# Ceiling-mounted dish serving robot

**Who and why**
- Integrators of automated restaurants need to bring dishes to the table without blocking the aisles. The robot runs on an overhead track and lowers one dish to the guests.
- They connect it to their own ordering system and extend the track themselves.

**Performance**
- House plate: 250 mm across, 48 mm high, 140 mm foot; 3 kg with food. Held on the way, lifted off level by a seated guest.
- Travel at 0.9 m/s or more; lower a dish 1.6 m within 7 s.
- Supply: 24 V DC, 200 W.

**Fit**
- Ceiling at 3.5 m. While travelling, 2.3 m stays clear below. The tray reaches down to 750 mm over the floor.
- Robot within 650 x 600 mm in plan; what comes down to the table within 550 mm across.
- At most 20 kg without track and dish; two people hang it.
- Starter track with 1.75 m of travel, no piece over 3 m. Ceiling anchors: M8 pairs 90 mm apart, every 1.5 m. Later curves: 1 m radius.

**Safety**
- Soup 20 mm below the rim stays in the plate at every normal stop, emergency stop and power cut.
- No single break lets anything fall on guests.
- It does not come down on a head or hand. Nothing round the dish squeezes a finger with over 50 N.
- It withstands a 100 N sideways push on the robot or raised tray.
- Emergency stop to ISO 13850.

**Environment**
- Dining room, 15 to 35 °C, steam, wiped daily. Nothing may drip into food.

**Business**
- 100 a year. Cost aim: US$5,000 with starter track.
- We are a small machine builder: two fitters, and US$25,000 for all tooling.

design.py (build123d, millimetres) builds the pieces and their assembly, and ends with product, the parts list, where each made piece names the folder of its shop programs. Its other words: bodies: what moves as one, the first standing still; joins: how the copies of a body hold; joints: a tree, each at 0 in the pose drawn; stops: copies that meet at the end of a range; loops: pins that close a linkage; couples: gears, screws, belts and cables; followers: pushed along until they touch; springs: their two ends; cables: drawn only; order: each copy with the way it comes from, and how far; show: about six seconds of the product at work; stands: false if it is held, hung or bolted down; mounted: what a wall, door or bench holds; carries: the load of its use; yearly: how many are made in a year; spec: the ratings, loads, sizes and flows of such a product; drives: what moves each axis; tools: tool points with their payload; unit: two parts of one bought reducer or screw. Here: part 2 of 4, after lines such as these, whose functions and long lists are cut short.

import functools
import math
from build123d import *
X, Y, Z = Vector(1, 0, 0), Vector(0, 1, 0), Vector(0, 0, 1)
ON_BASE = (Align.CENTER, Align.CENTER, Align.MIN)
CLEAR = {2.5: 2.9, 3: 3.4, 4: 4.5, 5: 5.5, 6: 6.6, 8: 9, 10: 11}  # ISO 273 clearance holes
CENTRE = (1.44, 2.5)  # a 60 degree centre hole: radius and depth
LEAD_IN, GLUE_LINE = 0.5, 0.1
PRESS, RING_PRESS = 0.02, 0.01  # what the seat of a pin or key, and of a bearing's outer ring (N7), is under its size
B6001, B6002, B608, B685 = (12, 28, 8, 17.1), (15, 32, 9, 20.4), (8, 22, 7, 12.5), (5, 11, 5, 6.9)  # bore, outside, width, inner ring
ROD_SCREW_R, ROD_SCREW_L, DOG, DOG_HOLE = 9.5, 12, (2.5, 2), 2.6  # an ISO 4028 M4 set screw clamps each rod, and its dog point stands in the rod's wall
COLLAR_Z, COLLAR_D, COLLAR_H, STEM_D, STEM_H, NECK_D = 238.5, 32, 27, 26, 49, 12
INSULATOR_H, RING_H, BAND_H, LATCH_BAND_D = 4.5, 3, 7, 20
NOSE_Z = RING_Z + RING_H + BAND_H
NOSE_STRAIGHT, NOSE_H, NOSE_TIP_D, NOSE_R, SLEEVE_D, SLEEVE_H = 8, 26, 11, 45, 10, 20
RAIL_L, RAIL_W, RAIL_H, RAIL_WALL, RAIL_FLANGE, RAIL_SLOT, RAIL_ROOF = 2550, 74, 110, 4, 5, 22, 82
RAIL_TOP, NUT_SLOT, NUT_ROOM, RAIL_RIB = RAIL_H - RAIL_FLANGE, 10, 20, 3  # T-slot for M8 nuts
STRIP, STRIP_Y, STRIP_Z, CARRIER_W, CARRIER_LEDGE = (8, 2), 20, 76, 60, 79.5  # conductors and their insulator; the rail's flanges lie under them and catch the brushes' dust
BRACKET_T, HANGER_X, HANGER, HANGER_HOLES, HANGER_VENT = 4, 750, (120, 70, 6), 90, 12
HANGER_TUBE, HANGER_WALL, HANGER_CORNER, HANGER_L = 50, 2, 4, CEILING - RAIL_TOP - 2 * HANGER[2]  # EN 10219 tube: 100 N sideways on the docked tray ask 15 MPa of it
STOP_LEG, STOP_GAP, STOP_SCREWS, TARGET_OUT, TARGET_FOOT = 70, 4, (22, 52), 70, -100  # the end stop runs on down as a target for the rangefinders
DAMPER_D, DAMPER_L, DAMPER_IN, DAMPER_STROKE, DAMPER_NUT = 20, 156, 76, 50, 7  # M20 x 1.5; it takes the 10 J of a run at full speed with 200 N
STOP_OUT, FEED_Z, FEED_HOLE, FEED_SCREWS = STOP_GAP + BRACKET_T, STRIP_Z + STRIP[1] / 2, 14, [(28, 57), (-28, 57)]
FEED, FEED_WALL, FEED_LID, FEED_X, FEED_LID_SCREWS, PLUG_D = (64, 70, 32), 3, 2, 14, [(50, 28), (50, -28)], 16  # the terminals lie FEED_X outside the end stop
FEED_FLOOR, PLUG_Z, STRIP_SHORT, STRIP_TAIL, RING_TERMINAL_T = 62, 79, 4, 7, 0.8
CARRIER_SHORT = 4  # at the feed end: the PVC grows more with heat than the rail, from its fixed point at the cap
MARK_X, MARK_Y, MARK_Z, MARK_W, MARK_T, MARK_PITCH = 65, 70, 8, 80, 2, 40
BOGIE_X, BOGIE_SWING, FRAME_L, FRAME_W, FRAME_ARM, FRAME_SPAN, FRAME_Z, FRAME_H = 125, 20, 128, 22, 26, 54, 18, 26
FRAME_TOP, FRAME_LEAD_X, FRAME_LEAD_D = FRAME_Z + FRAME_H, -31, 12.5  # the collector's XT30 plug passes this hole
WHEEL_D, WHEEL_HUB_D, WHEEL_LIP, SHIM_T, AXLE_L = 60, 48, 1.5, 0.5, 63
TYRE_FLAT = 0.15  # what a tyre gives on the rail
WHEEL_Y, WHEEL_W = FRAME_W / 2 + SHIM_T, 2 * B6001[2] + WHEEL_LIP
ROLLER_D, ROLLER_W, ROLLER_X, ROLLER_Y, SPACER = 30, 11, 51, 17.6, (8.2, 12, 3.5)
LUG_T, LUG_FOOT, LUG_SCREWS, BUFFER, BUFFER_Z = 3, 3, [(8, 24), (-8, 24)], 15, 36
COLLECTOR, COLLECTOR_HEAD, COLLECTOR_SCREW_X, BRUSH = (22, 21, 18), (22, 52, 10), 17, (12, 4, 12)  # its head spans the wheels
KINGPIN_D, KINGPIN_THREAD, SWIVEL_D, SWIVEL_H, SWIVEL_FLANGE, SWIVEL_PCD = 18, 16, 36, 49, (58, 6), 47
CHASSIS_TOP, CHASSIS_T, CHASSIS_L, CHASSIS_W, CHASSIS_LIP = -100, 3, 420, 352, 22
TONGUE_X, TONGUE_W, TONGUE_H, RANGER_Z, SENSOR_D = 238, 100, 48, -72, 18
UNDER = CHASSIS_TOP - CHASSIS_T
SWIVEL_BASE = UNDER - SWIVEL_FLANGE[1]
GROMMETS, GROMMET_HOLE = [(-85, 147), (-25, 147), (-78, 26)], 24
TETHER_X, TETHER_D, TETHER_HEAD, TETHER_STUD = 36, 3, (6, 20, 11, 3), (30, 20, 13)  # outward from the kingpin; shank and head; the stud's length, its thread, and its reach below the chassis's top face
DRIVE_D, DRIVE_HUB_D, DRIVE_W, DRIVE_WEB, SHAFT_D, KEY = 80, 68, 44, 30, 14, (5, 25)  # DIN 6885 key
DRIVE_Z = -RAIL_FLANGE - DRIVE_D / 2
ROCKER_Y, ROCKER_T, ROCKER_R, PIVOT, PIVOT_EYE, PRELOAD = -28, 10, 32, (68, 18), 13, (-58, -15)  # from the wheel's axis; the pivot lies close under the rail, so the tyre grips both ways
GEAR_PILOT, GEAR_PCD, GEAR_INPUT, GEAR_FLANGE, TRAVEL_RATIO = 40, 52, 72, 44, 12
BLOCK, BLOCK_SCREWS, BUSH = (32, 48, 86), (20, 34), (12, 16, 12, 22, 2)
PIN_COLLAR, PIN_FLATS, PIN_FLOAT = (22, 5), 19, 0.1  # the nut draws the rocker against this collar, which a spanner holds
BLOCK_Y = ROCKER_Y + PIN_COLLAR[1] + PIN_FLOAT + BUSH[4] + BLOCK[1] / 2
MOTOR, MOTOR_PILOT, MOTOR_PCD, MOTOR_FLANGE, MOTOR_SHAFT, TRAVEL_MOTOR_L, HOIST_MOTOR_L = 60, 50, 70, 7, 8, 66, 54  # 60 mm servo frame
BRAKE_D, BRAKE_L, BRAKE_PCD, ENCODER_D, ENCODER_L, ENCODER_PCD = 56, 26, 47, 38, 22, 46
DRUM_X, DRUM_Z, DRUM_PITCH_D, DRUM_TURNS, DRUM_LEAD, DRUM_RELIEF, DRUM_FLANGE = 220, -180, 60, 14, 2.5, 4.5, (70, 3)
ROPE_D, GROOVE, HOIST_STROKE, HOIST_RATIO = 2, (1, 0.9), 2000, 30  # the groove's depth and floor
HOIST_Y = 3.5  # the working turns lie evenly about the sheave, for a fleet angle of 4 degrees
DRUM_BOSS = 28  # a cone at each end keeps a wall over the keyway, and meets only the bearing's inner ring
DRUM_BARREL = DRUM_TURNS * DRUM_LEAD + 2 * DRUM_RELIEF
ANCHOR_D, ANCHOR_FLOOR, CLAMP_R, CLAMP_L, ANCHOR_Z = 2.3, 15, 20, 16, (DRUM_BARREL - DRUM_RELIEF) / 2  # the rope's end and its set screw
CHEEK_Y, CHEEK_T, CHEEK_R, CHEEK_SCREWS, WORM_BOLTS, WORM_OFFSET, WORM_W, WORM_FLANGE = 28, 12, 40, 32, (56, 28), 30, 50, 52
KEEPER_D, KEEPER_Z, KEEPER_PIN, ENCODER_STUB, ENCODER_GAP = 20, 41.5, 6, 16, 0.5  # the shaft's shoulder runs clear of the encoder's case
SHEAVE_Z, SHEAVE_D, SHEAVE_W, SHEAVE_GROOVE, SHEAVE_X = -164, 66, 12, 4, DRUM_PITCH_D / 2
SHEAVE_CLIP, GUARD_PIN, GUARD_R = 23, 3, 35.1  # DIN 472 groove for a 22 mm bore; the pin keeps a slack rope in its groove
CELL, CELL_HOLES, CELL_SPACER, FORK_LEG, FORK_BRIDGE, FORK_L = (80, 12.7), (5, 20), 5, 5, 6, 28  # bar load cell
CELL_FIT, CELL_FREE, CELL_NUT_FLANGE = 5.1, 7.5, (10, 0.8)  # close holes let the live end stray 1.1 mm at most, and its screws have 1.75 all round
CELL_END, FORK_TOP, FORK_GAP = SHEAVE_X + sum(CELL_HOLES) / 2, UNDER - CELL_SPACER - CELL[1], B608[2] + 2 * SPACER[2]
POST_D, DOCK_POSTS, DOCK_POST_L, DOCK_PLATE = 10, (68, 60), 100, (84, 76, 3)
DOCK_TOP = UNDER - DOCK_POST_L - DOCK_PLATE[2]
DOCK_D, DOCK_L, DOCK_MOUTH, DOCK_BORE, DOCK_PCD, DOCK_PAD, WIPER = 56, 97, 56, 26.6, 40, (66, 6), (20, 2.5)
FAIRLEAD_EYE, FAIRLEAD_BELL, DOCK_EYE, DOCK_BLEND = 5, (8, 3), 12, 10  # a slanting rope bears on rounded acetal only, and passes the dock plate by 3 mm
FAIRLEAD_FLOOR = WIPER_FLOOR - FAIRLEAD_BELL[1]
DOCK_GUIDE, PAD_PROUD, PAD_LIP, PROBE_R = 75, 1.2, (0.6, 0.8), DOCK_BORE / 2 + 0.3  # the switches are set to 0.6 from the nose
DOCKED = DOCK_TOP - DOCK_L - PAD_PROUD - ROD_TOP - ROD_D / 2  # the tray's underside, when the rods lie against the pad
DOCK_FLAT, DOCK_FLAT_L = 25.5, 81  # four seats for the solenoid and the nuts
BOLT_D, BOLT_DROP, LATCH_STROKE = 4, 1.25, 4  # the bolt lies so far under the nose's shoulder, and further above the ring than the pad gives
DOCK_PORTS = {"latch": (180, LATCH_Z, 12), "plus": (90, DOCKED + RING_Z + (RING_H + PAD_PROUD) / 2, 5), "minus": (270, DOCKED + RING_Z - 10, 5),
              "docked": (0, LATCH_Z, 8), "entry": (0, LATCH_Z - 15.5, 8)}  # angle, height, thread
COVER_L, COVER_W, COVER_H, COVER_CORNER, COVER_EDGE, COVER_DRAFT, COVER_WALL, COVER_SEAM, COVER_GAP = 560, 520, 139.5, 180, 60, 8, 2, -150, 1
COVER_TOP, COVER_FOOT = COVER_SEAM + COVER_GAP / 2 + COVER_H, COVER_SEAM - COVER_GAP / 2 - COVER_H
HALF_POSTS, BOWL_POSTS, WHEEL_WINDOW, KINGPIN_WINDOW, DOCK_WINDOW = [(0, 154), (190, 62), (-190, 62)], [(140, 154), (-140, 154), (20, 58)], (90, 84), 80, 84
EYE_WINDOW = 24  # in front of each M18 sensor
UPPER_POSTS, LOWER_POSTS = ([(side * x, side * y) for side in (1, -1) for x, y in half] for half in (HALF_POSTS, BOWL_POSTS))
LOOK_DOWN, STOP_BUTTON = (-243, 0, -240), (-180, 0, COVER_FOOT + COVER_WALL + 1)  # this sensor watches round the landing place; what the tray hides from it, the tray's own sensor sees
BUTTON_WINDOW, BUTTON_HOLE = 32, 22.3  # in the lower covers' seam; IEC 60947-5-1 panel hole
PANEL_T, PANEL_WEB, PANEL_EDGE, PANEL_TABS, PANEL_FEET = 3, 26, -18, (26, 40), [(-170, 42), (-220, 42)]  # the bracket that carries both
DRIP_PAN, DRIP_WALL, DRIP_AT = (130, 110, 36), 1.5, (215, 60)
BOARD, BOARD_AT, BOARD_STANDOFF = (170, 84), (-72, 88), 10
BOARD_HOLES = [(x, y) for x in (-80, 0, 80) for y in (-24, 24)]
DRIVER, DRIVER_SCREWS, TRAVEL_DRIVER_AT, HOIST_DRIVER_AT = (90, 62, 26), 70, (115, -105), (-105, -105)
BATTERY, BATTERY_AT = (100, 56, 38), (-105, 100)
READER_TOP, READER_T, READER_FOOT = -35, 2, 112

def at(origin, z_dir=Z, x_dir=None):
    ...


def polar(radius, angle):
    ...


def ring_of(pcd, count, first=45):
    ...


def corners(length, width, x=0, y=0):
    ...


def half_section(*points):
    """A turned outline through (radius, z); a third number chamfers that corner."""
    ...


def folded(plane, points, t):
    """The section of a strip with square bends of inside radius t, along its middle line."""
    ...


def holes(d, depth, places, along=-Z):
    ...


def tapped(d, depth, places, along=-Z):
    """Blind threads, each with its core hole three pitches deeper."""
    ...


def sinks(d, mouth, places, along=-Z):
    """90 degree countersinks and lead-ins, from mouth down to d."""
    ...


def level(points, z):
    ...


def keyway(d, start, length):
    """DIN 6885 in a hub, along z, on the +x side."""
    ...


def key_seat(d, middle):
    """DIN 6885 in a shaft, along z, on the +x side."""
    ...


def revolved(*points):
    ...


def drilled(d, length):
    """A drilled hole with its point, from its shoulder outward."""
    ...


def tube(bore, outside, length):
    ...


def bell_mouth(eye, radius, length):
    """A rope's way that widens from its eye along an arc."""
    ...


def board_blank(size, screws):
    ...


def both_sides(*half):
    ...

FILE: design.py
def rail_section():
    """y across, z up from the running surface: wheel room, ledges for the conductor carrier, a T-slot between two voids."""
    inner, ledge, web, lip = RAIL_W / 2 - RAIL_WALL, CARRIER_W / 2 + 0.2, RAIL_ROOF + RAIL_RIB, RAIL_TOP - RAIL_WALL
    with BuildSketch() as section:
        with Locations((0, RAIL_H / 2 - RAIL_FLANGE)):
            RectangleRounded(RAIL_W, RAIL_H, 2)
        Polygon(*both_sides((RAIL_SLOT / 2 + LEAD_IN, -RAIL_FLANGE), (RAIL_SLOT / 2, LEAD_IN - RAIL_FLANGE), (RAIL_SLOT / 2, 0), (inner, 0), (inner, CARRIER_LEDGE - 2.5),
                            (ledge - 2.4, CARRIER_LEDGE - 2.5), (ledge - 2.4, CARRIER_LEDGE), (ledge, CARRIER_LEDGE), (ledge, RAIL_ROOF)), align=None, mode=Mode.SUBTRACT)
        Polygon(*both_sides((NUT_ROOM / 2, web), (NUT_ROOM / 2, lip), (NUT_SLOT / 2, lip), (NUT_SLOT / 2, RAIL_TOP)), align=None, mode=Mode.SUBTRACT)
        with Locations(*((side * (RAIL_W + NUT_ROOM) / 4, (RAIL_ROOF + RAIL_TOP) / 2) for side in (1, -1))):
            RectangleRounded((RAIL_W - NUT_ROOM) / 2 - 2 * RAIL_RIB, RAIL_TOP - RAIL_ROOF - 2 * RAIL_RIB, 1.5, mode=Mode.SUBTRACT)
    return section.sketch


def conductor_carrier_section():
    with BuildSketch() as section:
        with Locations((0, CARRIER_LEDGE)):
            Rectangle(CARRIER_W, RAIL_ROOF - 0.3 - CARRIER_LEDGE, align=(Align.CENTER, Align.MIN))
        with Locations((STRIP_Y, STRIP_Z), (-STRIP_Y, STRIP_Z)):
            with Locations((0, -1.5)):
                Rectangle(STRIP[0] + 4, CARRIER_LEDGE - STRIP_Z + 1.5, align=(Align.CENTER, Align.MIN))
            Rectangle(STRIP[0] + 0.4, STRIP[1] + 0.3, align=(Align.CENTER, Align.MIN), mode=Mode.SUBTRACT)
            Rectangle(STRIP[0] - 2, 4, mode=Mode.SUBTRACT)
    return section.sketch


def make_rail():
    with BuildPart() as rail:
        extrude(Plane.YZ.offset(-RAIL_L / 2) * rail_section(), amount=RAIL_L, dir=X)
    return rail.part


def make_conductor_carrier():
    with BuildPart() as carrier:
        extrude(Plane.YZ.offset(-RAIL_L / 2) * conductor_carrier_section(), amount=RAIL_L - CARRIER_SHORT, dir=X)
    return carrier.part


def make_conductor():
    """One end stops short of the steel end stop; the other runs out into the feed box, and has a hole for its terminal."""
    terminal = RAIL_L / 2 + STOP_OUT + FEED_X
    with BuildPart() as strip:
        with Locations((STRIP_SHORT - RAIL_L / 2, 0)):
            Box(terminal + STRIP_TAIL + RAIL_L / 2 - STRIP_SHORT, *STRIP, align=(Align.MIN, Align.CENTER, Align.MIN))
        holes(CLEAR[4], STRIP[1], [(terminal, 0, 0)], Z)
    return strip.part


def make_conductor_cap():
    """Closes the carrier's end, holds it against the rail's end and keeps the strips off the end stop; the brushes' slots run on through it."""
    with BuildPart() as cap:
        with Locations((0, 0, STRIP_Z - 1.5)):
            Box(STOP_GAP - 0.1, CARRIER_W, 7, align=(Align.MIN, Align.CENTER, Align.MIN))
        with Locations(*((0, side * STRIP_Y, STRIP_Z + 0.1) for side in (1, -1))):
            Box(STRIP_SHORT - 0.1, *STRIP, align=(Align.MAX, Align.CENTER, Align.MIN))
            Box(STOP_GAP, STRIP[0] - 2, STRIP[1], align=(Align.MIN, Align.CENTER, Align.MAX), mode=Mode.SUBTRACT)
    return cap.part


def feed_plan():
    with BuildSketch() as plan:
        Rectangle(*FEED[:2], align=(Align.MIN, Align.CENTER))
        fillet(plan.vertices().group_by(Axis.X)[-1], 5)
    return plan.sketch


def make_feed_box():
    """Its origin lies on the end stop's outer face, at the running surface; two collars lead the strips through the steel."""
    top, strips = FEED_FLOOR + FEED[2], [(0, side * STRIP_Y, FEED_Z) for side in (1, -1)]
    with BuildPart() as box:
        extrude(Pos(0, 0, FEED_FLOOR) * feed_plan(), amount=FEED[2])
        offset(amount=-FEED_WALL, openings=box.faces().sort_by(Axis.Z)[-1])
        with Locations((0, 0, FEED_FLOOR)):
            Box(FEED_WALL, FEED[1], 2 * (FEED_FLOOR - FEED_SCREWS[0][1]), align=(Align.MIN, Align.CENTER, Align.MAX))
            with Locations((FEED_X, STRIP_Y), (FEED_X, -STRIP_Y)):
                Cylinder(5.5, STRIP_Z - FEED_FLOOR, align=ON_BASE)
            with Locations(*FEED_LID_SCREWS):
                Cylinder(4.5, FEED[2], align=ON_BASE)
        with Locations(*(at(p, -X) for p in strips)):
            Cylinder(FEED_HOLE / 2 - 0.3, STOP_OUT - 0.5, align=ON_BASE)
        with Locations(*strips):
            Box(2 * STOP_OUT, STRIP[0] + 0.6, STRIP[1] + 0.6, mode=Mode.SUBTRACT)
        holes(5, 9, [(FEED_X, y, STRIP_Z) for _, y, _ in strips])  # M4 inserts
        holes(4, 9, level(FEED_LID_SCREWS, top))  # M3 inserts
        holes(CLEAR[4], FEED_WALL, [(0, y, z) for y, z in FEED_SCREWS], X)
        holes(PLUG_D + 0.3, FEED_WALL, [(FEED[0], 0, PLUG_Z)], -X)
    return box.part


def make_feed_lid():
    with BuildPart() as lid:
        extrude(feed_plan(), amount=FEED_LID)
        holes(CLEAR[3], FEED_LID, level(FEED_LID_SCREWS, 0), Z)
    return lid.part


def make_hanger():
    """One is welded to each end of a post: along the rail below, and across it on the ceiling."""
    with BuildPart() as hanger:
        with BuildSketch():
            RectangleRounded(*HANGER[:2], 8)
        extrude(amount=HANGER[2])
        holes(HANGER_VENT, HANGER[2], [(0, 0, 0)], Z)
        holes(CLEAR[8], HANGER[2], [(side * HANGER_HOLES / 2, 0, 0) for side in (1, -1)], Z)
    return hanger.part


def make_hanger_post():
    with BuildPart() as post:
        with BuildSketch():
            RectangleRounded(HANGER_TUBE, HANGER_TUBE, HANGER_CORNER)
            offset(amount=-HANGER_WALL, mode=Mode.SUBTRACT)
        extrude(amount=HANGER_L)
    return post.part


def make_end_stop():
    """Its origin is the rail's top edge; the upright leg clears the bend, and the target stands off by more than the shock absorber's stroke."""
    middle, leg = BRACKET_T / 2, STOP_GAP + BRACKET_T / 2
    with BuildPart() as stop:
        extrude(folded(Plane.XZ, [(-STOP_LEG, middle), (leg, middle), (leg, middle - RAIL_TOP), (leg + TARGET_OUT, middle - RAIL_TOP), (leg + TARGET_OUT, TARGET_FOOT - RAIL_TOP)], BRACKET_T), amount=RAIL_W / 2, both=True)
        holes(CLEAR[8], BRACKET_T, [(-x, 0, BRACKET_T) for x in STOP_SCREWS])
        holes(DAMPER_D + 0.5, BRACKET_T, [(STOP_GAP, 0, BUFFER_Z - RAIL_TOP)], X)
        holes(FEED_HOLE, BRACKET_T, [(STOP_GAP, side * STRIP_Y, FEED_Z - RAIL_TOP) for side in (1, -1)], X)
        holes(4, BRACKET_T, [(STOP_GAP, y, z - RAIL_TOP) for y, z in FEED_SCREWS], X)  # M4
    return stop.part


def make_marker_bracket():
    side, middle = RAIL_W / 2 + MARK_T * 1.5, MARK_T / 2
    with BuildPart() as bracket:
        extrude(folded(Plane.YZ, [(-15, RAIL_TOP + middle), (side, RAIL_TOP + middle), (side, MARK_Z + middle), (MARK_Y + 20, MARK_Z + middle)], MARK_T), amount=MARK_W / 2, both=True)
        holes(CLEAR[8], MARK_T, [(x * MARK_PITCH / 2, 0, RAIL_TOP + MARK_T) for x in (1, -1)])
    return bracket.part


# ================================================================ Bogies
ROLLERS = corners(2 * ROLLER_X, 2 * ROLLER_Y)


def make_bogie_frame():
    """Its origin is on the kingpin, at the running surface; +x points to the shuttle's end."""
    with BuildPart() as frame:
        with BuildSketch(Plane.XY.offset(FRAME_Z)) as plan:
            Rectangle(FRAME_L, FRAME_W)
            with GridLocations(FRAME_L - FRAME_ARM, 0, 2, 1):
                Rectangle(FRAME_ARM, FRAME_SPAN)
            fillet(plan.vertices(), 5.5)
        extrude(amount=FRAME_H)
        holes(KINGPIN_D + 0.1, FRAME_H, [(0, 0, FRAME_TOP)])
        holes(B6001[0], FRAME_W, [(0, FRAME_W / 2, WHEEL_D / 2)], -Y)
        holes(8, FRAME_H, level(ROLLERS, FRAME_TOP))  # M8
        holes(FRAME_LEAD_D, FRAME_H, [(FRAME_LEAD_X, 0, FRAME_TOP)])
        holes(CLEAR[6], FRAME_H, [(TETHER_X, 0, FRAME_TOP)])
        tapped(4, 10, [(side * COLLECTOR_SCREW_X, 0, FRAME_TOP) for side in (1, -1)])
        tapped(4, 10, [(FRAME_L / 2, y, z) for y, z in [*LUG_SCREWS, (0, BUFFER_Z)]], -X)
    return frame.part


def make_lug():
    """Wider than the rail's slot: it catches the bogie if a wheel, or an axle's end, fails."""
    with BuildPart() as lug:
        with BuildSketch():
            with Locations((0, (FRAME_TOP + LUG_FOOT) / 2)):
                RectangleRounded(FRAME_SPAN, FRAME_TOP - LUG_FOOT, 4)
        extrude(amount=LUG_T)
        holes(CLEAR[4], LUG_T, level([*LUG_SCREWS, (0, BUFFER_Z)], LUG_T))
    return lug.part


def centred(end, inward):
    """A shaft's end from the axis through its centre hole, as points of a half section."""
    return [(0, end + inward * CENTRE[1]), (CENTRE[0], end)]


def grooved_end(radius, seat, groove, end):
    """A shaft's end from its DIN 471 groove outward, as points of a half section."""
    return [(radius, seat), (groove / 2, seat), (groove / 2, seat + 1.1), (radius, seat + 1.1), (radius, end, LEAD_IN)]


CLIP_Y = WHEEL_Y + 2 * B6001[2] + WHEEL_LIP


def make_axle():
    end = grooved_end(B6001[0] / 2 - 0.005, CLIP_Y, 11.5, AXLE_L / 2)  # g6
    with BuildPart() as axle:
        revolve(half_section(*centred(-AXLE_L / 2, 1), *((p[0], -p[1], *p[2:]) for p in reversed(end)), *end, (0, AXLE_L / 2)), Axis.Z)
    return axle.part


def make_wheel_hub():
    seat, width = (B6001[1] - RING_PRESS) / 2, B6001[2]
    with BuildPart() as hub:
        revolve(half_section((seat, 0, 0.3), (WHEEL_HUB_D / 2, 0, LEAD_IN), (WHEEL_HUB_D / 2, WHEEL_W, LEAD_IN), (seat, WHEEL_W, 0.3), (seat, WHEEL_W - width), (seat - 2, WHEEL_W - width), (seat - 2, width), (seat, width)), Axis.Z)
    return hub.part


def tyre(bore, outside, width):
    with BuildPart() as ring:
        revolve(half_section((bore / 2, LEAD_IN), (outside / 2, LEAD_IN, 1), (outside / 2, width - LEAD_IN, 1), (bore / 2, width - LEAD_IN)), Axis.Z)
    return ring.part


def make_wheel_tyre():
    return tyre(WHEEL_HUB_D, WHEEL_D + 2 * TYRE_FLAT, WHEEL_W)


def make_spacer():
    with BuildPart() as spacer:
        Cylinder(SPACER[1] / 2, SPACER[2], align=ON_BASE)
        holes(SPACER[0], SPACER[2], [(0, 0, 0)], Z)
    return spacer.part


def threaded_end(radius, shoulder, length):
    """An M10 end below a shoulder, with its relief, as points of a half section."""
    return [*centred(shoulder - length, 1), (5, shoulder - length, 1), (5, shoulder - 2.5), (3.9, shoulder - 2.5), (3.9, shoulder), (radius, shoulder, 0.3)]


def kingpin_section():
    seat, shoulder = B6001[0] / 2, SWIVEL_BASE + SWIVEL_H
    return half_section(*threaded_end(seat, SWIVEL_BASE + 0.2, KINGPIN_THREAD), (seat, shoulder), (KINGPIN_D / 2, shoulder, LEAD_IN), (KINGPIN_D / 2, FRAME_TOP - 0.5, 1), (0, FRAME_TOP - 0.5))


def make_kingpin():
    """The axle passes through its head, so the load hangs on no thread above."""
    with BuildPart() as pin:
        revolve(kingpin_section(), Axis.Z)
        holes(B6001[0], KINGPIN_D, [(0, KINGPIN_D / 2, WHEEL_D / 2)], -Y)
    return pin.part


def make_swivel_housing():
    seat, width, (flange, thick) = (B6001[1] - RING_PRESS) / 2, B6001[2], SWIVEL_FLANGE
    with BuildPart() as housing:
        revolve(half_section((seat, 0, LEAD_IN), (flange / 2, 0, LEAD_IN), (flange / 2, thick), (SWIVEL_D / 2, thick), (SWIVEL_D / 2, SWIVEL_H, 1), (seat, SWIVEL_H, LEAD_IN),
                             (seat, SWIVEL_H - width), (seat - 2, SWIVEL_H - width), (seat - 2, width), (seat, width)), Axis.Z)
        holes(4, thick, level(ring_of(SWIVEL_PCD, 4), 0), Z)  # M4
    return housing.part


def make_swivel_sleeve():
    """Keeps the nut's force off the balls."""
    with BuildPart() as sleeve:
        Cylinder(8, SWIVEL_H - 2 * B6001[2], align=ON_BASE)
        holes(B6001[0] + 0.2, SWIVEL_H, [(0, 0, 0)], Z)
    return sleeve.part


# ================================================================ Chassis and covers
SWIVEL_SCREWS = [(side * BOGIE_X + x, y) for side in (1, -1) for x, y in ring_of(SWIVEL_PCD, 4)]
CHEEK_TOPS = corners(CHEEK_SCREWS, 2 * CHEEK_Y + CHEEK_T, DRUM_X - CHEEK_SCREWS / 2, HOIST_Y)
BLOCK_FEET = corners(*BLOCK_SCREWS, PIVOT[0], BLOCK_Y)
SPRING_AT = (PRELOAD[0], ROCKER_Y - ROCKER_T / 2)
TETHER_FEET = [(side * (BOGIE_X + TETHER_X), 0) for side in (1, -1)]
CELL_ROOT, CELL_TIP = [(CELL_END - CELL[0] + x, 0) for x in CELL_HOLES], [(CELL_END - x, 0) for x in CELL_HOLES]
BOARD_FEET = [(BOARD_AT[0] + x, BOARD_AT[1] + y) for x, y in BOARD_HOLES]
UNIT_FEET = [(x + side * DRIVER_SCREWS / 2, y) for x, y in (TRAVEL_DRIVER_AT, HOIST_DRIVER_AT, BATTERY_AT) for side in (1, -1)]
READER_FEET = [(MARK_X + side * 15, READER_FOOT) for side in (1, -1)]
READERS = [(MARK_X + side * MARK_PITCH / 2, MARK_Y) for side in (1, -1)]


def make_chassis():
    """Its origin is the middle of its top face."""
    middle, side, end = -CHASSIS_T / 2, (CHASSIS_W - CHASSIS_T) / 2, TONGUE_X - CHASSIS_T / 2
    with BuildPart() as chassis:
        extrude(folded(Plane.YZ, [(-side, -CHASSIS_LIP), (-side, middle), (side, middle), (side, -CHASSIS_LIP)], CHASSIS_T), amount=CHASSIS_L / 2, both=True)
        extrude(folded(Plane.XZ, [(-end, TONGUE_H), (-end, middle), (end, middle), (end, TONGUE_H)], CHASSIS_T), amount=TONGUE_W / 2, both=True)
        fillet([e for e in chassis.edges().filter_by(Axis.Z) if abs(abs(e.center().X) - CHASSIS_L / 2) < 0.1 and abs(e.center().Y) < TONGUE_W], 15)
        holes(SWIVEL_D + 0.3, CHASSIS_T, [(x, 0, 0) for x in (BOGIE_X, -BOGIE_X)])
        holes(GROMMET_HOLE, CHASSIS_T, level(GROMMETS, 0))
        holes(CLEAR[4], CHASSIS_T, level(SWIVEL_SCREWS + UNIT_FEET + corners(*DOCK_POSTS) + UPPER_POSTS + LOWER_POSTS, 0))
        holes(CLEAR[5], CHASSIS_T, level(CHEEK_TOPS + BLOCK_FEET, 0))
        holes(CELL_FIT, CHASSIS_T, level(CELL_ROOT, 0))
        holes(CELL_FREE, CHASSIS_T, level(CELL_TIP, 0))
        holes(CLEAR[6], CHASSIS_T, level([SPRING_AT, *TETHER_FEET], 0))
        holes(5.4, CHASSIS_T, level(READER_FEET + PANEL_FEET, 0))  # M4 clinch nuts
        holes(4.2, CHASSIS_T, level(BOARD_FEET, 0))  # M3 clinch standoffs
        holes(SENSOR_D + 0.4, 2 * TONGUE_X, [(TONGUE_X, 0, RANGER_Z - CHASSIS_TOP)], -X)
    return chassis.part


def make_reader_bracket():
    middle, leg = READER_T / 2, MARK_Y + 27
    with BuildPart() as bracket:
        extrude(folded(Plane.YZ, [(MARK_Y - 17, READER_TOP - middle), (leg, READER_TOP - middle), (leg, CHASSIS_TOP + middle), (READER_FOOT + 10, CHASSIS_TOP + middle)], READER_T), amount=MARK_W / 2 - 3, both=True)
        holes(SENSOR_D + 0.4, READER_T, [(x - MARK_X, y, READER_TOP) for x, y in READERS])
        holes(CLEAR[4], READER_T, [(x - MARK_X, y, CHASSIS_TOP) for x, y in READER_FEET], Z)
    return bracket.part


def make_button_bracket():
    """Hangs the stop button and the area sensor on the chassis, so that no cover carries a lead."""
    middle, (look_w, button_w) = PANEL_T / 2, PANEL_TABS
    top, inner, outer = UNDER - middle, STOP_BUTTON[0] + button_w / 2, LOOK_DOWN[0] + look_w / 2
    strips = [(outer, inner, [(PANEL_FEET[0][1] + 8, top), (PANEL_WEB, top), (PANEL_WEB, LOOK_DOWN[2] + 25)]),
              (outer - look_w, outer, [(PANEL_WEB, UNDER - 25), (PANEL_WEB, LOOK_DOWN[2] + middle), (PANEL_EDGE, LOOK_DOWN[2] + middle)]),
              (inner - button_w, inner, [(PANEL_WEB, UNDER - 25), (PANEL_WEB, STOP_BUTTON[2] + middle), (PANEL_EDGE, STOP_BUTTON[2] + middle)])]
    with BuildPart() as bracket:
        for start, end, points in strips:
            extrude(folded(Plane.YZ.offset(start), points, PANEL_T), amount=end - start, dir=X)
        holes(CLEAR[4], PANEL_T, level(PANEL_FEET, UNDER))
        holes(SENSOR_D + 0.4, PANEL_T, [LOOK_DOWN], Z)
        holes(BUTTON_HOLE, PANEL_T, [STOP_BUTTON], Z)
    return bracket.part


def post(length):
    with BuildPart() as rod:
        Cylinder(POST_D / 2, length, align=ON_BASE)
        tapped(4, 10, [(0, 0, 0)], Z)
        tapped(4, 10, [(0, 0, length)])
    return rod.part


UPPER_POST_L, LOWER_POST_L = COVER_TOP - COVER_WALL - CHASSIS_TOP, UNDER - COVER_FOOT - COVER_WALL


def make_upper_post():
    return post(UPPER_POST_L)


def make_lower_post():
    return post(LOWER_POST_L)


def make_dock_post():
    return post(DOCK_POST_L)


def dish(length, width, height, corner, edge, inset):
    """A drafted form with its mouth on z = 0."""
    with BuildPart() as body:
        with BuildSketch():
            RectangleRounded(length - 2 * inset, width - 2 * inset, corner - inset)
        extrude(amount=height - inset, taper=COVER_DRAFT)
        fillet(body.edges().group_by(Axis.Z)[-1], edge - inset)
    return body.part


def cover_body(inset):
    return dish(COVER_L, COVER_W, COVER_H, COVER_CORNER, COVER_EDGE, inset)


def upper_half(eyes):
    """Half of the upper cover: three screws free it, and it slides out sideways with the shuttle on its rail."""
    with BuildPart() as cover:
        add(cover_body(0))
        add(cover_body(COVER_WALL), mode=Mode.SUBTRACT)
        with BuildSketch(Plane.XY.offset(COVER_H)):
            RectangleRounded(*WHEEL_WINDOW, 10)
            with GridLocations(2 * BOGIE_X, 0, 2, 1):
                Circle(KINGPIN_WINDOW / 2)
        extrude(amount=-COVER_WALL, mode=Mode.SUBTRACT)
        holes(CLEAR[4], COVER_WALL, level(HALF_POSTS, COVER_H))
        if eyes:
            holes(EYE_WINDOW, COVER_WALL, level(eyes, COVER_H))
        holes(EYE_WINDOW, COVER_L, [(COVER_L / 2, 0, RANGER_Z - COVER_TOP + COVER_H)], -X)
        split(bisect_by=Plane.XZ.offset(-COVER_GAP / 2), keep=Keep.BOTTOM)
    return cover.part


def make_board_cover():
    return upper_half(READERS)


def make_drive_cover():
    return upper_half([])


def bowl_windows():
    with BuildSketch() as windows:
        for x, d in ((0, DOCK_WINDOW), (STOP_BUTTON[0], BUTTON_WINDOW), (LOOK_DOWN[0], EYE_WINDOW)):
            with Locations((x, 0)):
                Circle(d / 2)
    return windows.sketch


def lower_half(side):
    """Mouth down, as it lies on its tool; it is turned over about x. The seam runs through the windows, so it slides out sideways past the docked carrier."""
    with BuildPart() as cover:
        add(cover_body(0))
        add(cover_body(COVER_WALL), mode=Mode.SUBTRACT)
        extrude(bowl_windows(), amount=COVER_H, mode=Mode.SUBTRACT)
        holes(CLEAR[4], COVER_WALL, [(side * x, -side * y, COVER_H) for x, y in BOWL_POSTS])
        split(bisect_by=Plane((0, -side * COVER_GAP / 2, 0), z_dir=-side * Y))
    return cover.part


def make_lower_cover():
    return lower_half(-1)


def make_hoist_cover():
    return lower_half(1)


def drip_body(inset, skirt=0):
    """Mouth down; its outer end follows the hoist cover, under the reducer. The tool has a skirt, which is trimmed off."""
    less = inset - skirt * math.tan(math.radians(COVER_DRAFT))
    with BuildPart() as body:
        with BuildSketch(Plane.XY.offset(-skirt)):
            RectangleRounded(DRIP_PAN[0] - 2 * less, DRIP_PAN[1] - 2 * less, 20 - less)
        extrude(amount=2 * DRIP_PAN[2], taper=COVER_DRAFT)
        with Locations((-DRIP_AT[0], DRIP_AT[1], DRIP_PAN[2] + COVER_WALL + GLUE_LINE - COVER_H)):
            add(cover_body(COVER_WALL + GLUE_LINE + inset), mode=Mode.INTERSECT)
        fillet([e for e in body.faces().sort_by(Axis.Z)[-1].edges() if e.center().X < -DRIP_PAN[0] / 4], 6 - inset)
    return body.part


def make_drip_pan():
    with BuildPart() as pan:
        add(drip_body(0))
        add(drip_body(DRIP_WALL), mode=Mode.SUBTRACT)
    return pan.part


def make_control_board():
    return board_blank(BOARD, BOARD_HOLES)


# ================================================================ Travel drive
def drive_hub_section():
    return half_section((SHAFT_D / 2, 0, LEAD_IN), (DRIVE_HUB_D / 2, 0, LEAD_IN), (DRIVE_HUB_D / 2, DRIVE_W, LEAD_IN), (DRIVE_HUB_D / 2 - 5, DRIVE_W, LEAD_IN), (DRIVE_HUB_D / 2 - 5, DRIVE_WEB), (SHAFT_D / 2, DRIVE_WEB))


def make_drive_hub():
    with BuildPart() as hub:
        revolve(drive_hub_section(), Axis.Z)
        keyway(SHAFT_D, 0, DRIVE_WEB)
    return hub.part


def make_drive_tyre():
    return tyre(DRIVE_HUB_D, DRIVE_D + 2 * TYRE_FLAT, DRIVE_W)


def make_rocker():
    """Lies flat, with its origin on the wheel's axis."""
    x, y = PRELOAD
    with BuildPart() as rocker:
        with BuildSketch() as plan:
            with Locations(PIVOT):
                Circle(PIVOT_EYE)
            with BuildLine():
                heading = math.degrees(math.atan2(PIVOT[1], PIVOT[0]))
                side = Vector(polar(PIVOT_EYE, heading + 90))
                Polyline(side, side + Vector(PIVOT), Vector(PIVOT) - side, -side, close=True)
            make_face()
            Circle(ROCKER_R)
            with Locations((x - 10, y)):
                Rectangle(10 - x, 20, align=(Align.MIN, Align.MIN))
            fillet([v for v in plan.vertices() if abs(Vector(v).length - ROCKER_R) < 0.01 and abs(v.Y) > 0.01 and len([e for e in plan.edges().filter_by(GeomType.LINE) if e.distance_to(v) < 0.01])], 7)
            chamfer(plan.vertices().group_by(Axis.X)[0], 2)
        extrude(amount=ROCKER_T)
        holes(GEAR_PILOT, ROCKER_T, [(0, 0, 0)], Z)
        holes(CLEAR[5], ROCKER_T, level(ring_of(GEAR_PCD, 4), 0), Z)
        holes(10.05, ROCKER_T, [(*PIVOT, 0)], Z)
        tapped(6, 12, [(x, y, ROCKER_T / 2)], Y)
    return rocker.part


def make_pivot_block():
    """Its origin is the middle of its foot."""
    height = DRIVE_Z + PIVOT[1] - CHASSIS_TOP
    with BuildPart() as block:
        with BuildSketch(Plane.XZ) as side:
            Rectangle(BLOCK[0], BLOCK[2], align=(Align.CENTER, Align.MIN))
            chamfer(side.vertices().group_by(Axis.Y)[-1], 8)
        extrude(amount=BLOCK[1] / 2, both=True)
        holes(BUSH[1], BLOCK[1], [(0, BLOCK[1] / 2, height)], -Y)
        tapped(5, 12, level(corners(*BLOCK_SCREWS), 0), Z)
    return block.part


PIVOT_SPAN = BLOCK[1] + 2 * BUSH[4] + 2 * PIN_FLOAT

PIVOT_SHIM = PIN_COLLAR[1] + PIVOT_SPAN


def pivot_pin_section():
    journal, start, end, (collar, high) = BUSH[0] / 2 - 0.02, -ROCKER_T - 15, PIVOT_SHIM + SHIM_T + 4, PIN_COLLAR
    return half_section((0, start), (5, start, 1), (5, 0), (collar / 2, 0, 0.3), (collar / 2, high, 0.3), (journal, high), *grooved_end(journal, PIVOT_SHIM + SHIM_T, 11.5, end), *reversed(centred(end, -1)))


def make_pivot_pin():
    """Its origin is the collar's face that the rocker is drawn against; a circlip sets the float, so the nut has no say in it."""
    with BuildPart() as pin:
        revolve(pivot_pin_section(), Axis.Z)
        with GridLocations(PIN_FLATS + 4, 0, 2, 1):
            Box(4, *PIN_COLLAR, align=ON_BASE, mode=Mode.SUBTRACT)
    return pin.part


# ================================================================ Hoist and dock
def make_cheek():
    """Lies on its outer face, with its origin on the drum's axis."""
    top = UNDER - DRUM_Z
    with BuildPart() as cheek:
        with BuildSketch():
            Circle(CHEEK_R)
            Rectangle(2 * CHEEK_R, top, align=(Align.CENTER, Align.MIN))
        extrude(amount=CHEEK_T)
        holes(B6002[1] - RING_PRESS, B6002[2], [(0, 0, CHEEK_T)])
        sinks(B6002[1] - RING_PRESS, B6002[1] + 2 * LEAD_IN, [(0, 0, CHEEK_T)])
        holes(B6002[1] - 4, CHEEK_T, [(0, 0, CHEEK_T)])
        holes(5, CHEEK_T, level(corners(*WORM_BOLTS), CHEEK_T))  # M5, for the reducer
        holes(3, CHEEK_T, level(ring_of(ENCODER_PCD, 2, 90), CHEEK_T))  # M3, for the encoder
        holes(KEEPER_PIN - PRESS, CHEEK_T, [(0, KEEPER_Z, CHEEK_T)])
        tapped(5, 12, [(k * CHEEK_SCREWS, top, CHEEK_T / 2) for k in (-1, 0, 1)], -Y)  # each side uses the two that lie under the chassis
    return cheek.part


def drum_section():
    bore, barrel, flange, end = B6002[0] / 2 + 0.01, DRUM_BARREL / 2, DRUM_BARREL / 2 + DRUM_FLANGE[1], CHEEK_Y - 0.05
    crest = (DRUM_PITCH_D - ROPE_D) / 2 + GROOVE[0]
    half = [(crest, barrel - DRUM_RELIEF), (crest - 1.2, barrel - DRUM_RELIEF), (crest - 1.2, barrel), (DRUM_FLANGE[0] / 2, barrel), (DRUM_FLANGE[0] / 2, flange, LEAD_IN), (DRUM_BOSS / 2, flange), (B6002[3] / 2, end), (bore, end, LEAD_IN)]
    return half_section(*((p[0], -p[1], *p[2:]) for p in reversed(half)), *half)


def make_drum():
    root, start = (DRUM_PITCH_D - ROPE_D) / 2, -(DRUM_TURNS + 2) * DRUM_LEAD / 2
    rise = GROOVE[0] + 0.2
    mouth = GROOVE[1] / 2 + rise * math.tan(math.radians(30))
    with BuildPart() as turn:
        with BuildLine():
            path = Helix(DRUM_LEAD, DRUM_LEAD, root, center=(0, 0, start))
        sweep(half_section((root, start - GROOVE[1] / 2), (root + rise, start - mouth), (root + rise, start + mouth), (root, start + GROOVE[1] / 2)), path, is_frenet=True)
    with BuildPart() as drum:
        revolve(drum_section(), Axis.Z)
        keyway(B6002[0], -CHEEK_Y, 2 * CHEEK_Y)
        with Locations(at((0, -ANCHOR_FLOOR, ANCHOR_Z), -Y)):  # the rope's end goes in here
            add(drilled(ANCHOR_D, root - ANCHOR_FLOOR), mode=Mode.SUBTRACT)
        holes(4, root, [(0, -CLAMP_R, ANCHOR_Z)], -X)  # M4, for the set screw that clamps it
        for k in range(DRUM_TURNS + 2):
            with Locations((0, 0, k * DRUM_LEAD)):
                add(turn.part, mode=Mode.SUBTRACT)
    return drum.part


DRUM_CLIP, CHEEK_OUT = CHEEK_Y + B6002[2], CHEEK_Y + CHEEK_T
WORM_KEY_Y = CHEEK_OUT + WORM_W / 2


def drum_shaft_section():
    seat = grooved_end(B6002[0] / 2, DRUM_CLIP, 14.3, CHEEK_OUT)[:4]
    return half_section((0, -CHEEK_OUT - ENCODER_STUB), (4, -CHEEK_OUT - ENCODER_STUB, LEAD_IN), (4, ENCODER_GAP - CHEEK_OUT), (B6002[0] / 2, ENCODER_GAP - CHEEK_OUT, 0.3), *((r, -z) for r, z in reversed(seat)), *seat,
                        (B6002[0] / 2, CHEEK_OUT - LEAD_IN), (SHAFT_D / 2, CHEEK_OUT), (SHAFT_D / 2, CHEEK_OUT + WORM_W - 4, 1), *reversed(centred(CHEEK_OUT + WORM_W - 4, -1)))


def make_drum_shaft():
    with BuildPart() as shaft:
        revolve(drum_shaft_section(), Axis.Z)
        key_seat(B6002[0], 0)
        key_seat(SHAFT_D, WORM_KEY_Y)
    return shaft.part


def make_keeper():
    body, end, bore = DRUM_BARREL / 2 - 1, CHEEK_Y - 0.3, KEEPER_PIN / 2 + 0.1
    with BuildPart() as keeper:
        revolve(half_section((bore, -end), (5.5, -end), (5.5, -body), (KEEPER_D / 2, -body), (KEEPER_D / 2, body), (5.5, body), (5.5, end), (bore, end)), Axis.Z)
    return keeper.part


def make_sheave():
    root, half, seat, ring = (DRUM_PITCH_D - ROPE_D) / 2, SHEAVE_W / 2, B608[1] / 2 - 2 * PRESS, B608[2] / 2
    with BuildPart() as sheave:
        with BuildSketch(Plane.XZ):
            add(Plane.XZ.to_local_coords(half_section((seat - 1.5, -half), (SHEAVE_D / 2, -half, LEAD_IN), (SHEAVE_D / 2, half, LEAD_IN), (seat, half, LEAD_IN),
                                                     (seat, ring + 1.1), (SHEAVE_CLIP / 2, ring + 1.1), (SHEAVE_CLIP / 2, ring), (seat, ring), (seat, -ring), (seat - 1.5, -ring))))
            with Locations((root + 5, 0)):
                SlotOverall(10, SHEAVE_GROOVE, mode=Mode.SUBTRACT)
        revolve(axis=Axis.Z)
    return sheave.part


def make_sheave_fork():
    """Its origin is the middle of its top face."""
    axis = SHEAVE_Z - FORK_TOP
    with BuildPart() as fork:
        with BuildSketch(Plane.YZ):
            Rectangle(FORK_GAP + 2 * FORK_LEG, 9 - axis, align=(Align.CENTER, Align.MAX))
            with Locations((0, -FORK_BRIDGE)):
                RectangleRounded(FORK_GAP, 60, 3.2, align=(Align.CENTER, Align.MAX), mode=Mode.SUBTRACT)
        extrude(amount=FORK_L / 2, both=True)
        holes(B608[0] + 0.1, FORK_GAP + 2 * FORK_LEG, [(0, FORK_GAP / 2 + FORK_LEG, axis)], -Y)
        holes(GUARD_PIN - PRESS, FORK_GAP + 2 * FORK_LEG, [(0, FORK_GAP / 2 + FORK_LEG, axis + GUARD_R)], -Y)
        holes(CLEAR[4], FORK_BRIDGE, [(x - SHEAVE_X, 0, 0) for x, _ in CELL_TIP])
    return fork.part


def make_cell_spacer():
    with BuildPart() as spacer:
        with BuildSketch():
            RectangleRounded(32, 16, 3)
        extrude(amount=CELL_SPACER)
        holes(CLEAR[5], CELL_SPACER, [(side * (CELL_HOLES[1] - CELL_HOLES[0]) / 2, 0, 0) for side in (1, -1)], Z)
    return spacer.part


def make_dock_plate():
    with BuildPart() as plate:
        with BuildSketch():
            RectangleRounded(*DOCK_PLATE[:2], 8)
        extrude(amount=DOCK_PLATE[2])
        holes(DOCK_EYE, DOCK_PLATE[2], [(0, 0, 0)], Z)
        holes(CLEAR[4], DOCK_PLATE[2], level(corners(*DOCK_POSTS) + ring_of(DOCK_PCD, 4), 0), Z)
    return plate.part


def dock_section():
    """From its top face down: wiper and fairlead, room for the sleeve and nose, the stem's guide, the funnel; outside, a lip keeps the pad on."""
    mouth, pad, nose = -DOCK_L, DOCK_PAD[0] / 2, DOCKED + NOSE_Z - DOCK_TOP
    lip, flange, throat = pad + PAD_LIP[0], mouth + DOCK_PAD[1] - PAD_PROUD, (DOCK_BORE / 2, mouth + 21)
    outline = half_section((DOCK_MOUTH / 2, mouth), (lip, mouth, 0.3), (lip, mouth + PAD_LIP[1]), (pad, mouth + PAD_LIP[1]), (pad, flange), (pad + 6, flange, LEAD_IN),
                           (pad + 6, mouth + 10, LEAD_IN), (DOCK_D / 2, mouth + 10), (DOCK_D / 2, 0, LEAD_IN),
                           (WIPER[0] / 2 + 0.1, 0), (WIPER[0] / 2 + 0.1, FAIRLEAD_FLOOR), (7, FAIRLEAD_FLOOR), (7, mouth + DOCK_GUIDE), (DOCK_BORE / 2, nose + NOSE_H - 2), throat).face()
    return outline.fillet_2d(DOCK_BLEND, [outline.vertices().sort_by_distance((throat[0], 0, throat[1]))[0]])


def make_dock_cone():
    with BuildPart() as cone:
        revolve(dock_section(), Axis.Z)
        with PolarLocations(DOCK_FLAT, 4):
            Box(DOCK_D / 2, DOCK_D / 2, DOCK_FLAT_L, align=(Align.MIN, Align.CENTER, Align.MAX), mode=Mode.SUBTRACT)
        tapped(4, 12, level(ring_of(DOCK_PCD, 4), 0))
        for angle, z, thread in DOCK_PORTS.values():
            holes(thread, DOCK_D / 2 - 8, [(*polar(DOCK_D / 2, angle), z - DOCK_TOP)], -Vector(polar(1, angle)))
    return cone.part


def make_wiper():
    with BuildPart() as wiper:
        Cylinder(WIPER[0] / 2, WIPER[1], align=ON_BASE)
        holes(ROPE_D, WIPER[1], [(0, 0, 0)], Z)
    return wiper.part


def make_fairlead():
    """Lies under the wiper, mouth down."""
    with BuildPart() as fairlead:
        Cylinder(WIPER[0] / 2, FAIRLEAD_BELL[1], align=ON_BASE)
        add(bell_mouth(FAIRLEAD_EYE, *FAIRLEAD_BELL), mode=Mode.SUBTRACT)
    return fairlead.part


# ================================================================ Standard parts and bought units
CAP = {3: (5.5, 2.5), 4: (7, 3), 5: (8.5, 4), 6: (10, 5), 8: (13, 6)}  # ISO 4762: head, key
BUTTON = {3: (5.7, 1.65, 2), 4: (7.6, 2.2, 2.5), 5: (9.5, 2.75, 3)}  # ISO 7380: head, height, key
NUT = {3: 5.5, 4: 7, 5: 8, 6: 10, 8: 13, 10: 16, 16: 20, 18: 24, 20: 26, 22: 28}  # across flats


def hex_socket(key, top, depth):
    with BuildSketch(Plane.XY.offset(top)) as socket:
        RegularPolygon(key / 2, 6, major_radius=False)
    extrude(socket.sketch, amount=-depth, mode=Mode.SUBTRACT)


@functools.cache
def screw(standard, d, length):
    shank = [(0, -length), (d / 2, -length, 0.1 * d)]
    with BuildPart() as part:
        if standard == "ISO4762":
            head, key = CAP[d]
            revolve(half_section(*shank, (d / 2, 0), (head / 2, 0), (head / 2, d, 0.1 * d), (0, d)), Axis.Z)
            hex_socket(key, d, 0.55 * d)
        elif standard == "ISO7380":
            head, high, key = BUTTON[d]
            revolve(half_section(*shank, (d / 2, 0), (head / 2, 0), (head / 2, 0.15 * high), (0.4 * head, 0.65 * high), (0.25 * head, high), (0, high)), Axis.Z)
            hex_socket(key, high, 0.6 * high)
        elif standard == "ISO10642":
            revolve(half_section(*shank, (d / 2, -0.62 * d), (1.12 * d, 0), (0, 0)), Axis.Z)
            hex_socket(0.62 * d, 0, 0.35 * d)
        else:
            dog = [(0, -length), (DOG[0] / 2, -length), (DOG[0] / 2, DOG[1] - length), (d / 2, DOG[1] - length, 0.1 * d)]
            revolve(half_section(*(dog if standard == "ISO4028" else shank), (d / 2, 0), (0, 0)), Axis.Z)
            hex_socket(d / 2, 0, 0.6 * d)
    return part.part


@functools.cache
def nut(d, height, collar=0):
    with BuildPart() as part:
        with BuildSketch():
            RegularPolygon(NUT[d] / 2, 6, major_radius=False)
        extrude(amount=height)
        if collar:
            Cylinder(0.46 * NUT[d], height + collar, align=ON_BASE)
        holes(d, height + collar, [(0, 0, 0)], Z)
    return part.part


def clinch_nut(d, shank, body, height):
    return revolved((d / 2, -0.9), (shank / 2, -0.9), (shank / 2, 0), (body / 2, 0), (body / 2, height), (d / 2, height))


def dowel(d, length):
    return revolved((0, 0), (d / 2, 0, 0.1 * d), (d / 2, length, 0.1 * d), (0, length))


def inner_ring(size):
    return tube(size[0], size[3], size[2])


def outer_ring(size, tread=None):
    """With its seals set back from the faces; tread: diameter and width of a moulded-on tyre."""
    _, outside, width, inner = size
    seal, land, rim = inner / 2 + 0.05, outside / 2 - 0.1 * outside, outside / 2
    band = [(rim, (width - tread[1]) / 2), (tread[0] / 2, (width - tread[1]) / 2, 1), (tread[0] / 2, (width + tread[1]) / 2, 1), (rim, (width + tread[1]) / 2)] if tread else []
    return revolved((seal, 0.3), (land, 0.3), (land, 0), (rim, 0), *band, (rim, width), (land, width), (land, width - 0.3), (seal, width - 0.3))


def circlip(bore, outside, lugs=0):
    """lugs: how far those of a ring for a bore reach inward."""
    with BuildPart() as clip:
        add(tube(bore, outside, 1))
        if lugs:
            with PolarLocations(outside / 2 - lugs / 2 - 0.05, 2, -35, 140):
                Cylinder(lugs / 2 - 0.05, 1, align=ON_BASE)
                Cylinder(0.6, 1, align=ON_BASE, mode=Mode.SUBTRACT)
        Box(outside, 0.15 * bore, 1, align=(Align.MIN, Align.CENTER, Align.MIN), mode=Mode.SUBTRACT)
    return clip.part


def key():
    """Stands in the seat of a shaft along z; its origin is the middle of the seat's floor."""
    with BuildPart() as part:
        with BuildSketch(Plane.YZ):
            SlotOverall(KEY[1], KEY[0], rotation=90)
        extrude(amount=KEY[0])
    return part.part


def o_ring(bore, cord):
    with BuildPart() as ring:
        Torus((bore + cord) / 2, cord / 2)
    return ring.part


def slot_nut():
    with BuildPart() as part:
        Box(20, NUT_ROOM - 0.6, 8, align=(Align.CENTER, Align.CENTER, Align.MAX))
        holes(8, 8, [(0, 0, 0)])
    return part.part


def barrel(thread, length, head, height):
    """A threaded sensor, button or plug: its head stands on z = 0."""
    return revolved((0, -length), (thread / 2, -length, 0.4), (thread / 2, 0), (head / 2, 0), (head / 2, height, 0.8), (0, height))


def stop_button():
    return revolved((0, -42), (10, -42), (10, -14), (11, -14), (11, 0), (14.5, 0), (14.5, 6), (9, 6), (9, 14), (20, 14), (20, 22, 2), (14, 26), (0, 27))


def grommet(bore, waist, lips, lip_t, wall):
    """Sits in a wall whose top face is z = 0."""
    return revolved((bore / 2, lip_t, lip_t / 2), (bore / 2, -wall - lip_t, lip_t / 2), (lips / 2, -wall - lip_t), (lips / 2, -wall), (waist / 2, -wall), (waist / 2, 0), (lips / 2, 0), (lips / 2, lip_t))


def shock_absorber():
    """z = 0 is the end stop's inner face."""
    front = DAMPER_IN - DAMPER_STROKE - 14
    return revolved((0, front - DAMPER_L), (DAMPER_D / 2, front - DAMPER_L, 1), (DAMPER_D / 2, front, 1), (3, front), (3, front + DAMPER_STROKE), (9, front + DAMPER_STROKE), (9, DAMPER_IN, 1), (0, DAMPER_IN))


def terminal(hole, outside, reach, t):
    """A ring with a tongue along x, for a wire."""
    with BuildPart() as part:
        Cylinder(outside / 2, t, align=ON_BASE)
        Box(reach, 5, t, align=(Align.MIN, Align.CENTER, Align.MIN))
        holes(hole, t, [(0, 0, 0)], Z)
    return part.part


def boxed_unit(size):
    """A drive or a battery, with two M4 holes in its base."""
    with BuildPart() as unit:
        with BuildSketch():
            RectangleRounded(*size[:2], 4)
        extrude(amount=size[2])
        if size == DRIVER:
            with Locations((0, 0, size[2])):
                with GridLocations(0, 7, 1, 7):
                    Box(size[0], 4, 12, mode=Mode.SUBTRACT)
        holes(4, 8, [(side * DRIVER_SCREWS / 2, 0, 0) for side in (1, -1)], Z)
    return unit.part


def collector():
    with BuildPart() as holder:
        Box(*COLLECTOR, align=ON_BASE)
        with Locations((0, 0, COLLECTOR[2])):
            Box(*COLLECTOR_HEAD, align=ON_BASE)
        Box(2 * COLLECTOR_SCREW_X + 10, 12, 4, align=ON_BASE)
        holes(CLEAR[4], 4, [(side * COLLECTOR_SCREW_X, 0, 0) for side in (1, -1)], Z)
        with Locations(*((0, side * STRIP_Y, STRIP_Z - FRAME_TOP - BRUSH[2]) for side in (1, -1))):
            Box(*BRUSH, align=ON_BASE, mode=Mode.SUBTRACT)
    return holder.part


def block(*size):
    with BuildPart() as part:
        Box(*size, align=ON_BASE)
    return part.part


def square_flange(thick):
    with BuildSketch() as plan:
        Rectangle(MOTOR, MOTOR)
        chamfer(plan.vertices(), 1.5)
    return extrude(plan.sketch, amount=thick, mode=Mode.PRIVATE)


def rotor_section(length, play=0.0):
    """Shaft and magnets; the shaft runs back through the brake to the encoder."""
    shaft, tail = MOTOR_SHAFT / 2 + play, -length - BRAKE_L - 14
    return half_section((0, tail), (shaft, tail), (shaft, 12 - length - play), (15 + play, 12 - length - play), (15 + play, play - 12), (shaft, play - 12), (shaft, 22), (0, 22))


def motor_stator(length):
    """Its flange lies on z = 0, with the shaft toward +z."""
    with BuildPart() as stator:
        with Locations((0, 0, -MOTOR_FLANGE)):
            add(square_flange(MOTOR_FLANGE))
        with Locations((0, 0, -length)):
            Cylinder(MOTOR / 2 - 1, length, align=ON_BASE)
        Cylinder(MOTOR_PILOT / 2, 2.5, align=ON_BASE)
        revolve(rotor_section(length, 0.05), Axis.Z, mode=Mode.SUBTRACT)
        holes(CLEAR[4], MOTOR_FLANGE, level(ring_of(MOTOR_PCD, 4), 0))
        holes(3, 8, level(ring_of(BRAKE_PCD, 3, 30), -length), Z)
    return stator.part


def motor_rotor(length):
    with BuildPart() as rotor:
        revolve(rotor_section(length), Axis.Z)
    return rotor.part


def brake():
    """Lies with its face on z = 0; the encoder screws to its back."""
    with BuildPart() as part:
        Cylinder(BRAKE_D / 2, BRAKE_L, align=ON_BASE)
        holes(MOTOR_SHAFT + 0.1, BRAKE_L, [(0, 0, 0)], Z)
        holes(CLEAR[3], BRAKE_L, level(ring_of(BRAKE_PCD, 3, -30), 0), Z)
        holes(6, BRAKE_L - 6, level(ring_of(BRAKE_PCD, 3, -30), BRAKE_L))
        holes(3, 8, level(ring_of(ENCODER_PCD, 2, 0), BRAKE_L))
    return part.part


def encoder():
    with BuildPart() as part:
        with BuildSketch():
            SlotOverall(ENCODER_PCD + 8, 12)
        extrude(amount=2)
        Cylinder(ENCODER_D / 2, ENCODER_L, align=ON_BASE)
        holes(MOTOR_SHAFT + 0.1, ENCODER_STUB + 1, [(0, 0, 0)], Z)
        holes(CLEAR[3], 2, level(ring_of(ENCODER_PCD, 2, 0), 0), Z)
    return part.part


def motor_seat(place):
    """The input flange of a reducer; z = 0 of place is the motor's face, +z points into the reducer."""
    with Locations(place):
        add(square_flange(14))
    holes(MOTOR_PILOT + 0.04, 3, [place.position], place.z_axis.direction)
    holes(4, 12, [(place * Pos(p)).position for p in ring_of(MOTOR_PCD, 4)], place.z_axis.direction)


GEAR_MOTOR = at((-GEAR_FLANGE, 0, -GEAR_INPUT), X, Y)
GEAR_SHOULDER = -DRIVE_W / 2 - ROCKER_Y + ROCKER_T
WORM_MOTOR = at((-WORM_FLANGE, -WORM_OFFSET, WORM_W / 2 + 6), X, Y)


def motor_socket(play):
    """The bore of an input hub, or with play the case's opening in front of it."""
    return [(0, 0), (6, 0), (6, 4 - play)] if play else [(0, 23), (MOTOR_SHAFT / 2, 23), (MOTOR_SHAFT / 2, 4)]


def gear_input_section(play=0.0):
    """Clamp hub and bevel pinion."""
    return half_section(*motor_socket(play), (10 + play, 4 - play), (10 + play, 29 + play), (5, 35 + play), (0, 35 + play))


def gear_output_section(play=0.0):
    """Bevel wheel, planet carrier and output shaft."""
    end, wheel = GEAR_SHOULDER + DRIVE_WEB - 0.5, 10.5 - GEAR_INPUT
    return half_section((0, wheel - play), (19 + play, wheel - play), (19 + play, wheel + 7 + play), (6 + play, wheel + 7 + play), (6 + play, -34 - play), (23 + play, -34 - play), (23 + play, play - 14),
                        (8.5 + play, play - 14), (8.5 + play, GEAR_SHOULDER), (SHAFT_D / 2, GEAR_SHOULDER), (SHAFT_D / 2, end, LEAD_IN), (0, end))


def gearbox_case():
    """Its mounting face lies on z = 0, with the output toward +z."""
    with BuildPart() as case:
        with Locations((0, 0, -GEAR_INPUT)):
            Box(MOTOR, MOTOR, MOTOR)
            Cylinder(MOTOR / 2 - 0.5, GEAR_INPUT, align=ON_BASE)
        Cylinder(GEAR_PILOT / 2 - 0.01, 3, align=ON_BASE)
        motor_seat(GEAR_MOTOR)
        revolve(gear_output_section(0.05), Axis.Z, mode=Mode.SUBTRACT)
        revolve(GEAR_MOTOR * gear_input_section(0.05), GEAR_MOTOR.z_axis, mode=Mode.SUBTRACT)
        holes(5, 10, level(ring_of(GEAR_PCD, 4), 0))
    return case.part


def gearbox_input():
    with BuildPart() as shaft:
        revolve(gear_input_section(), Axis.Z)
    return shaft.part


def gearbox_output():
    with BuildPart() as shaft:
        revolve(gear_output_section(), Axis.Z)
        key_seat(SHAFT_D, GEAR_SHOULDER + DRIVE_WEB / 2)
        holes(5, 14, [(0, 0, GEAR_SHOULDER + DRIVE_WEB - 0.5)])
    return shaft.part


def worm_section(play=0.0):
    return half_section(*motor_socket(play), (8 + play, 4 - play), (8 + play, WORM_FLANGE + 18 + play), (4 + play, WORM_FLANGE + 18 + play), (4 + play, WORM_FLANGE + 28 + play), (0, WORM_FLANGE + 28 + play))


def worm_wheel_section(play=0.0):
    middle, bore, ends = WORM_MOTOR.position.Z, 0 if play else SHAFT_D / 2, 0 if play else 0.5
    return half_section((bore, ends), (12 + play, ends), (12 + play, middle - 7 - play), (21.5 + play, middle - 7 - play), (21.5 + play, middle + 7 + play), (12 + play, middle + 7 + play), (12 + play, WORM_W - ends), (bore, WORM_W - ends))


def worm_case():
    """Its mounting face lies on z = 0; the worm lies toward -y."""
    with BuildPart() as case:
        with BuildSketch():
            with Locations((0, -8)):
                RectangleRounded(2 * WORM_FLANGE - 28, 76, 8)
        extrude(amount=WORM_W)
        motor_seat(WORM_MOTOR)
        revolve(worm_wheel_section(0.05), Axis.Z, mode=Mode.SUBTRACT)
        revolve(WORM_MOTOR * worm_section(0.05), WORM_MOTOR.z_axis, mode=Mode.SUBTRACT)
        holes(CLEAR[5], WORM_W, level(corners(*WORM_BOLTS), 0), Z)
    return case.part


def worm():
    with BuildPart() as shaft:
        revolve(worm_section(), Axis.Z)
    return shaft.part


def worm_wheel():
    with BuildPart() as wheel:
        revolve(worm_wheel_section(), Axis.Z)
        keyway(SHAFT_D, 0, WORM_W)
    return wheel.part


def load_cell():
    """Its origin is the free end of its underside."""
    with BuildPart() as cell:
        Box(CELL[0], CELL[1], CELL[1], align=(Align.MAX, Align.CENTER, Align.MIN))
        holes(10.5, CELL[1], [(side * 4.5 - CELL[0] / 2, CELL[1] / 2, CELL[1] / 2) for side in (1, -1)], -Y)
        holes(4, CELL[1], [(-x, 0, 0) for x in CELL_HOLES], Z)
        holes(5, CELL[1], [(x - CELL[0], 0, 0) for x in CELL_HOLES], Z)
    return cell.part


LATCH_TIP, LATCH_FACE, LATCH_THREAD, CONTACT_END = LATCH_BAND_D / 2 + 0.3, DOCK_FLAT, 11.5, DOCK_D / 2 + 8


def ball_contact():
    """z runs outward from the line; the ball is pressed in by 0.5 of its 0.9 mm, and rolls over the stem's edges."""
    with BuildPart() as contact:
        revolve(half_section((0, STEM_D / 2 + 0.4), (2.5, STEM_D / 2 + 0.4, 0.4), (2.5, CONTACT_END - 3), (1, CONTACT_END - 3), (1, CONTACT_END), (0, CONTACT_END)), Axis.Z)
        with Locations((0, 0, STEM_D / 2 + 1.5)):
            Sphere(1.5)
    return contact.part


def latch_case():
    """z runs outward from the line."""
    face, nose, guide = LATCH_FACE, LATCH_FACE - LATCH_THREAD, BOLT_D / 2 + 0.03
    return revolved((guide, nose), (6, nose, LEAD_IN), (6, face), (11, face), (11, face + 36, 1), (0, face + 36), (0, face + 22 + LATCH_STROKE), (4.03, face + 22 + LATCH_STROKE), (4.03, face + 2), (guide, face + 2))


def latch_bolt():
    return revolved((0, LATCH_TIP), (BOLT_D / 2, LATCH_TIP, 0.2), (BOLT_D / 2, LATCH_FACE + 2), (4, LATCH_FACE + 2), (4, LATCH_FACE + 22), (0, LATCH_FACE + 22))
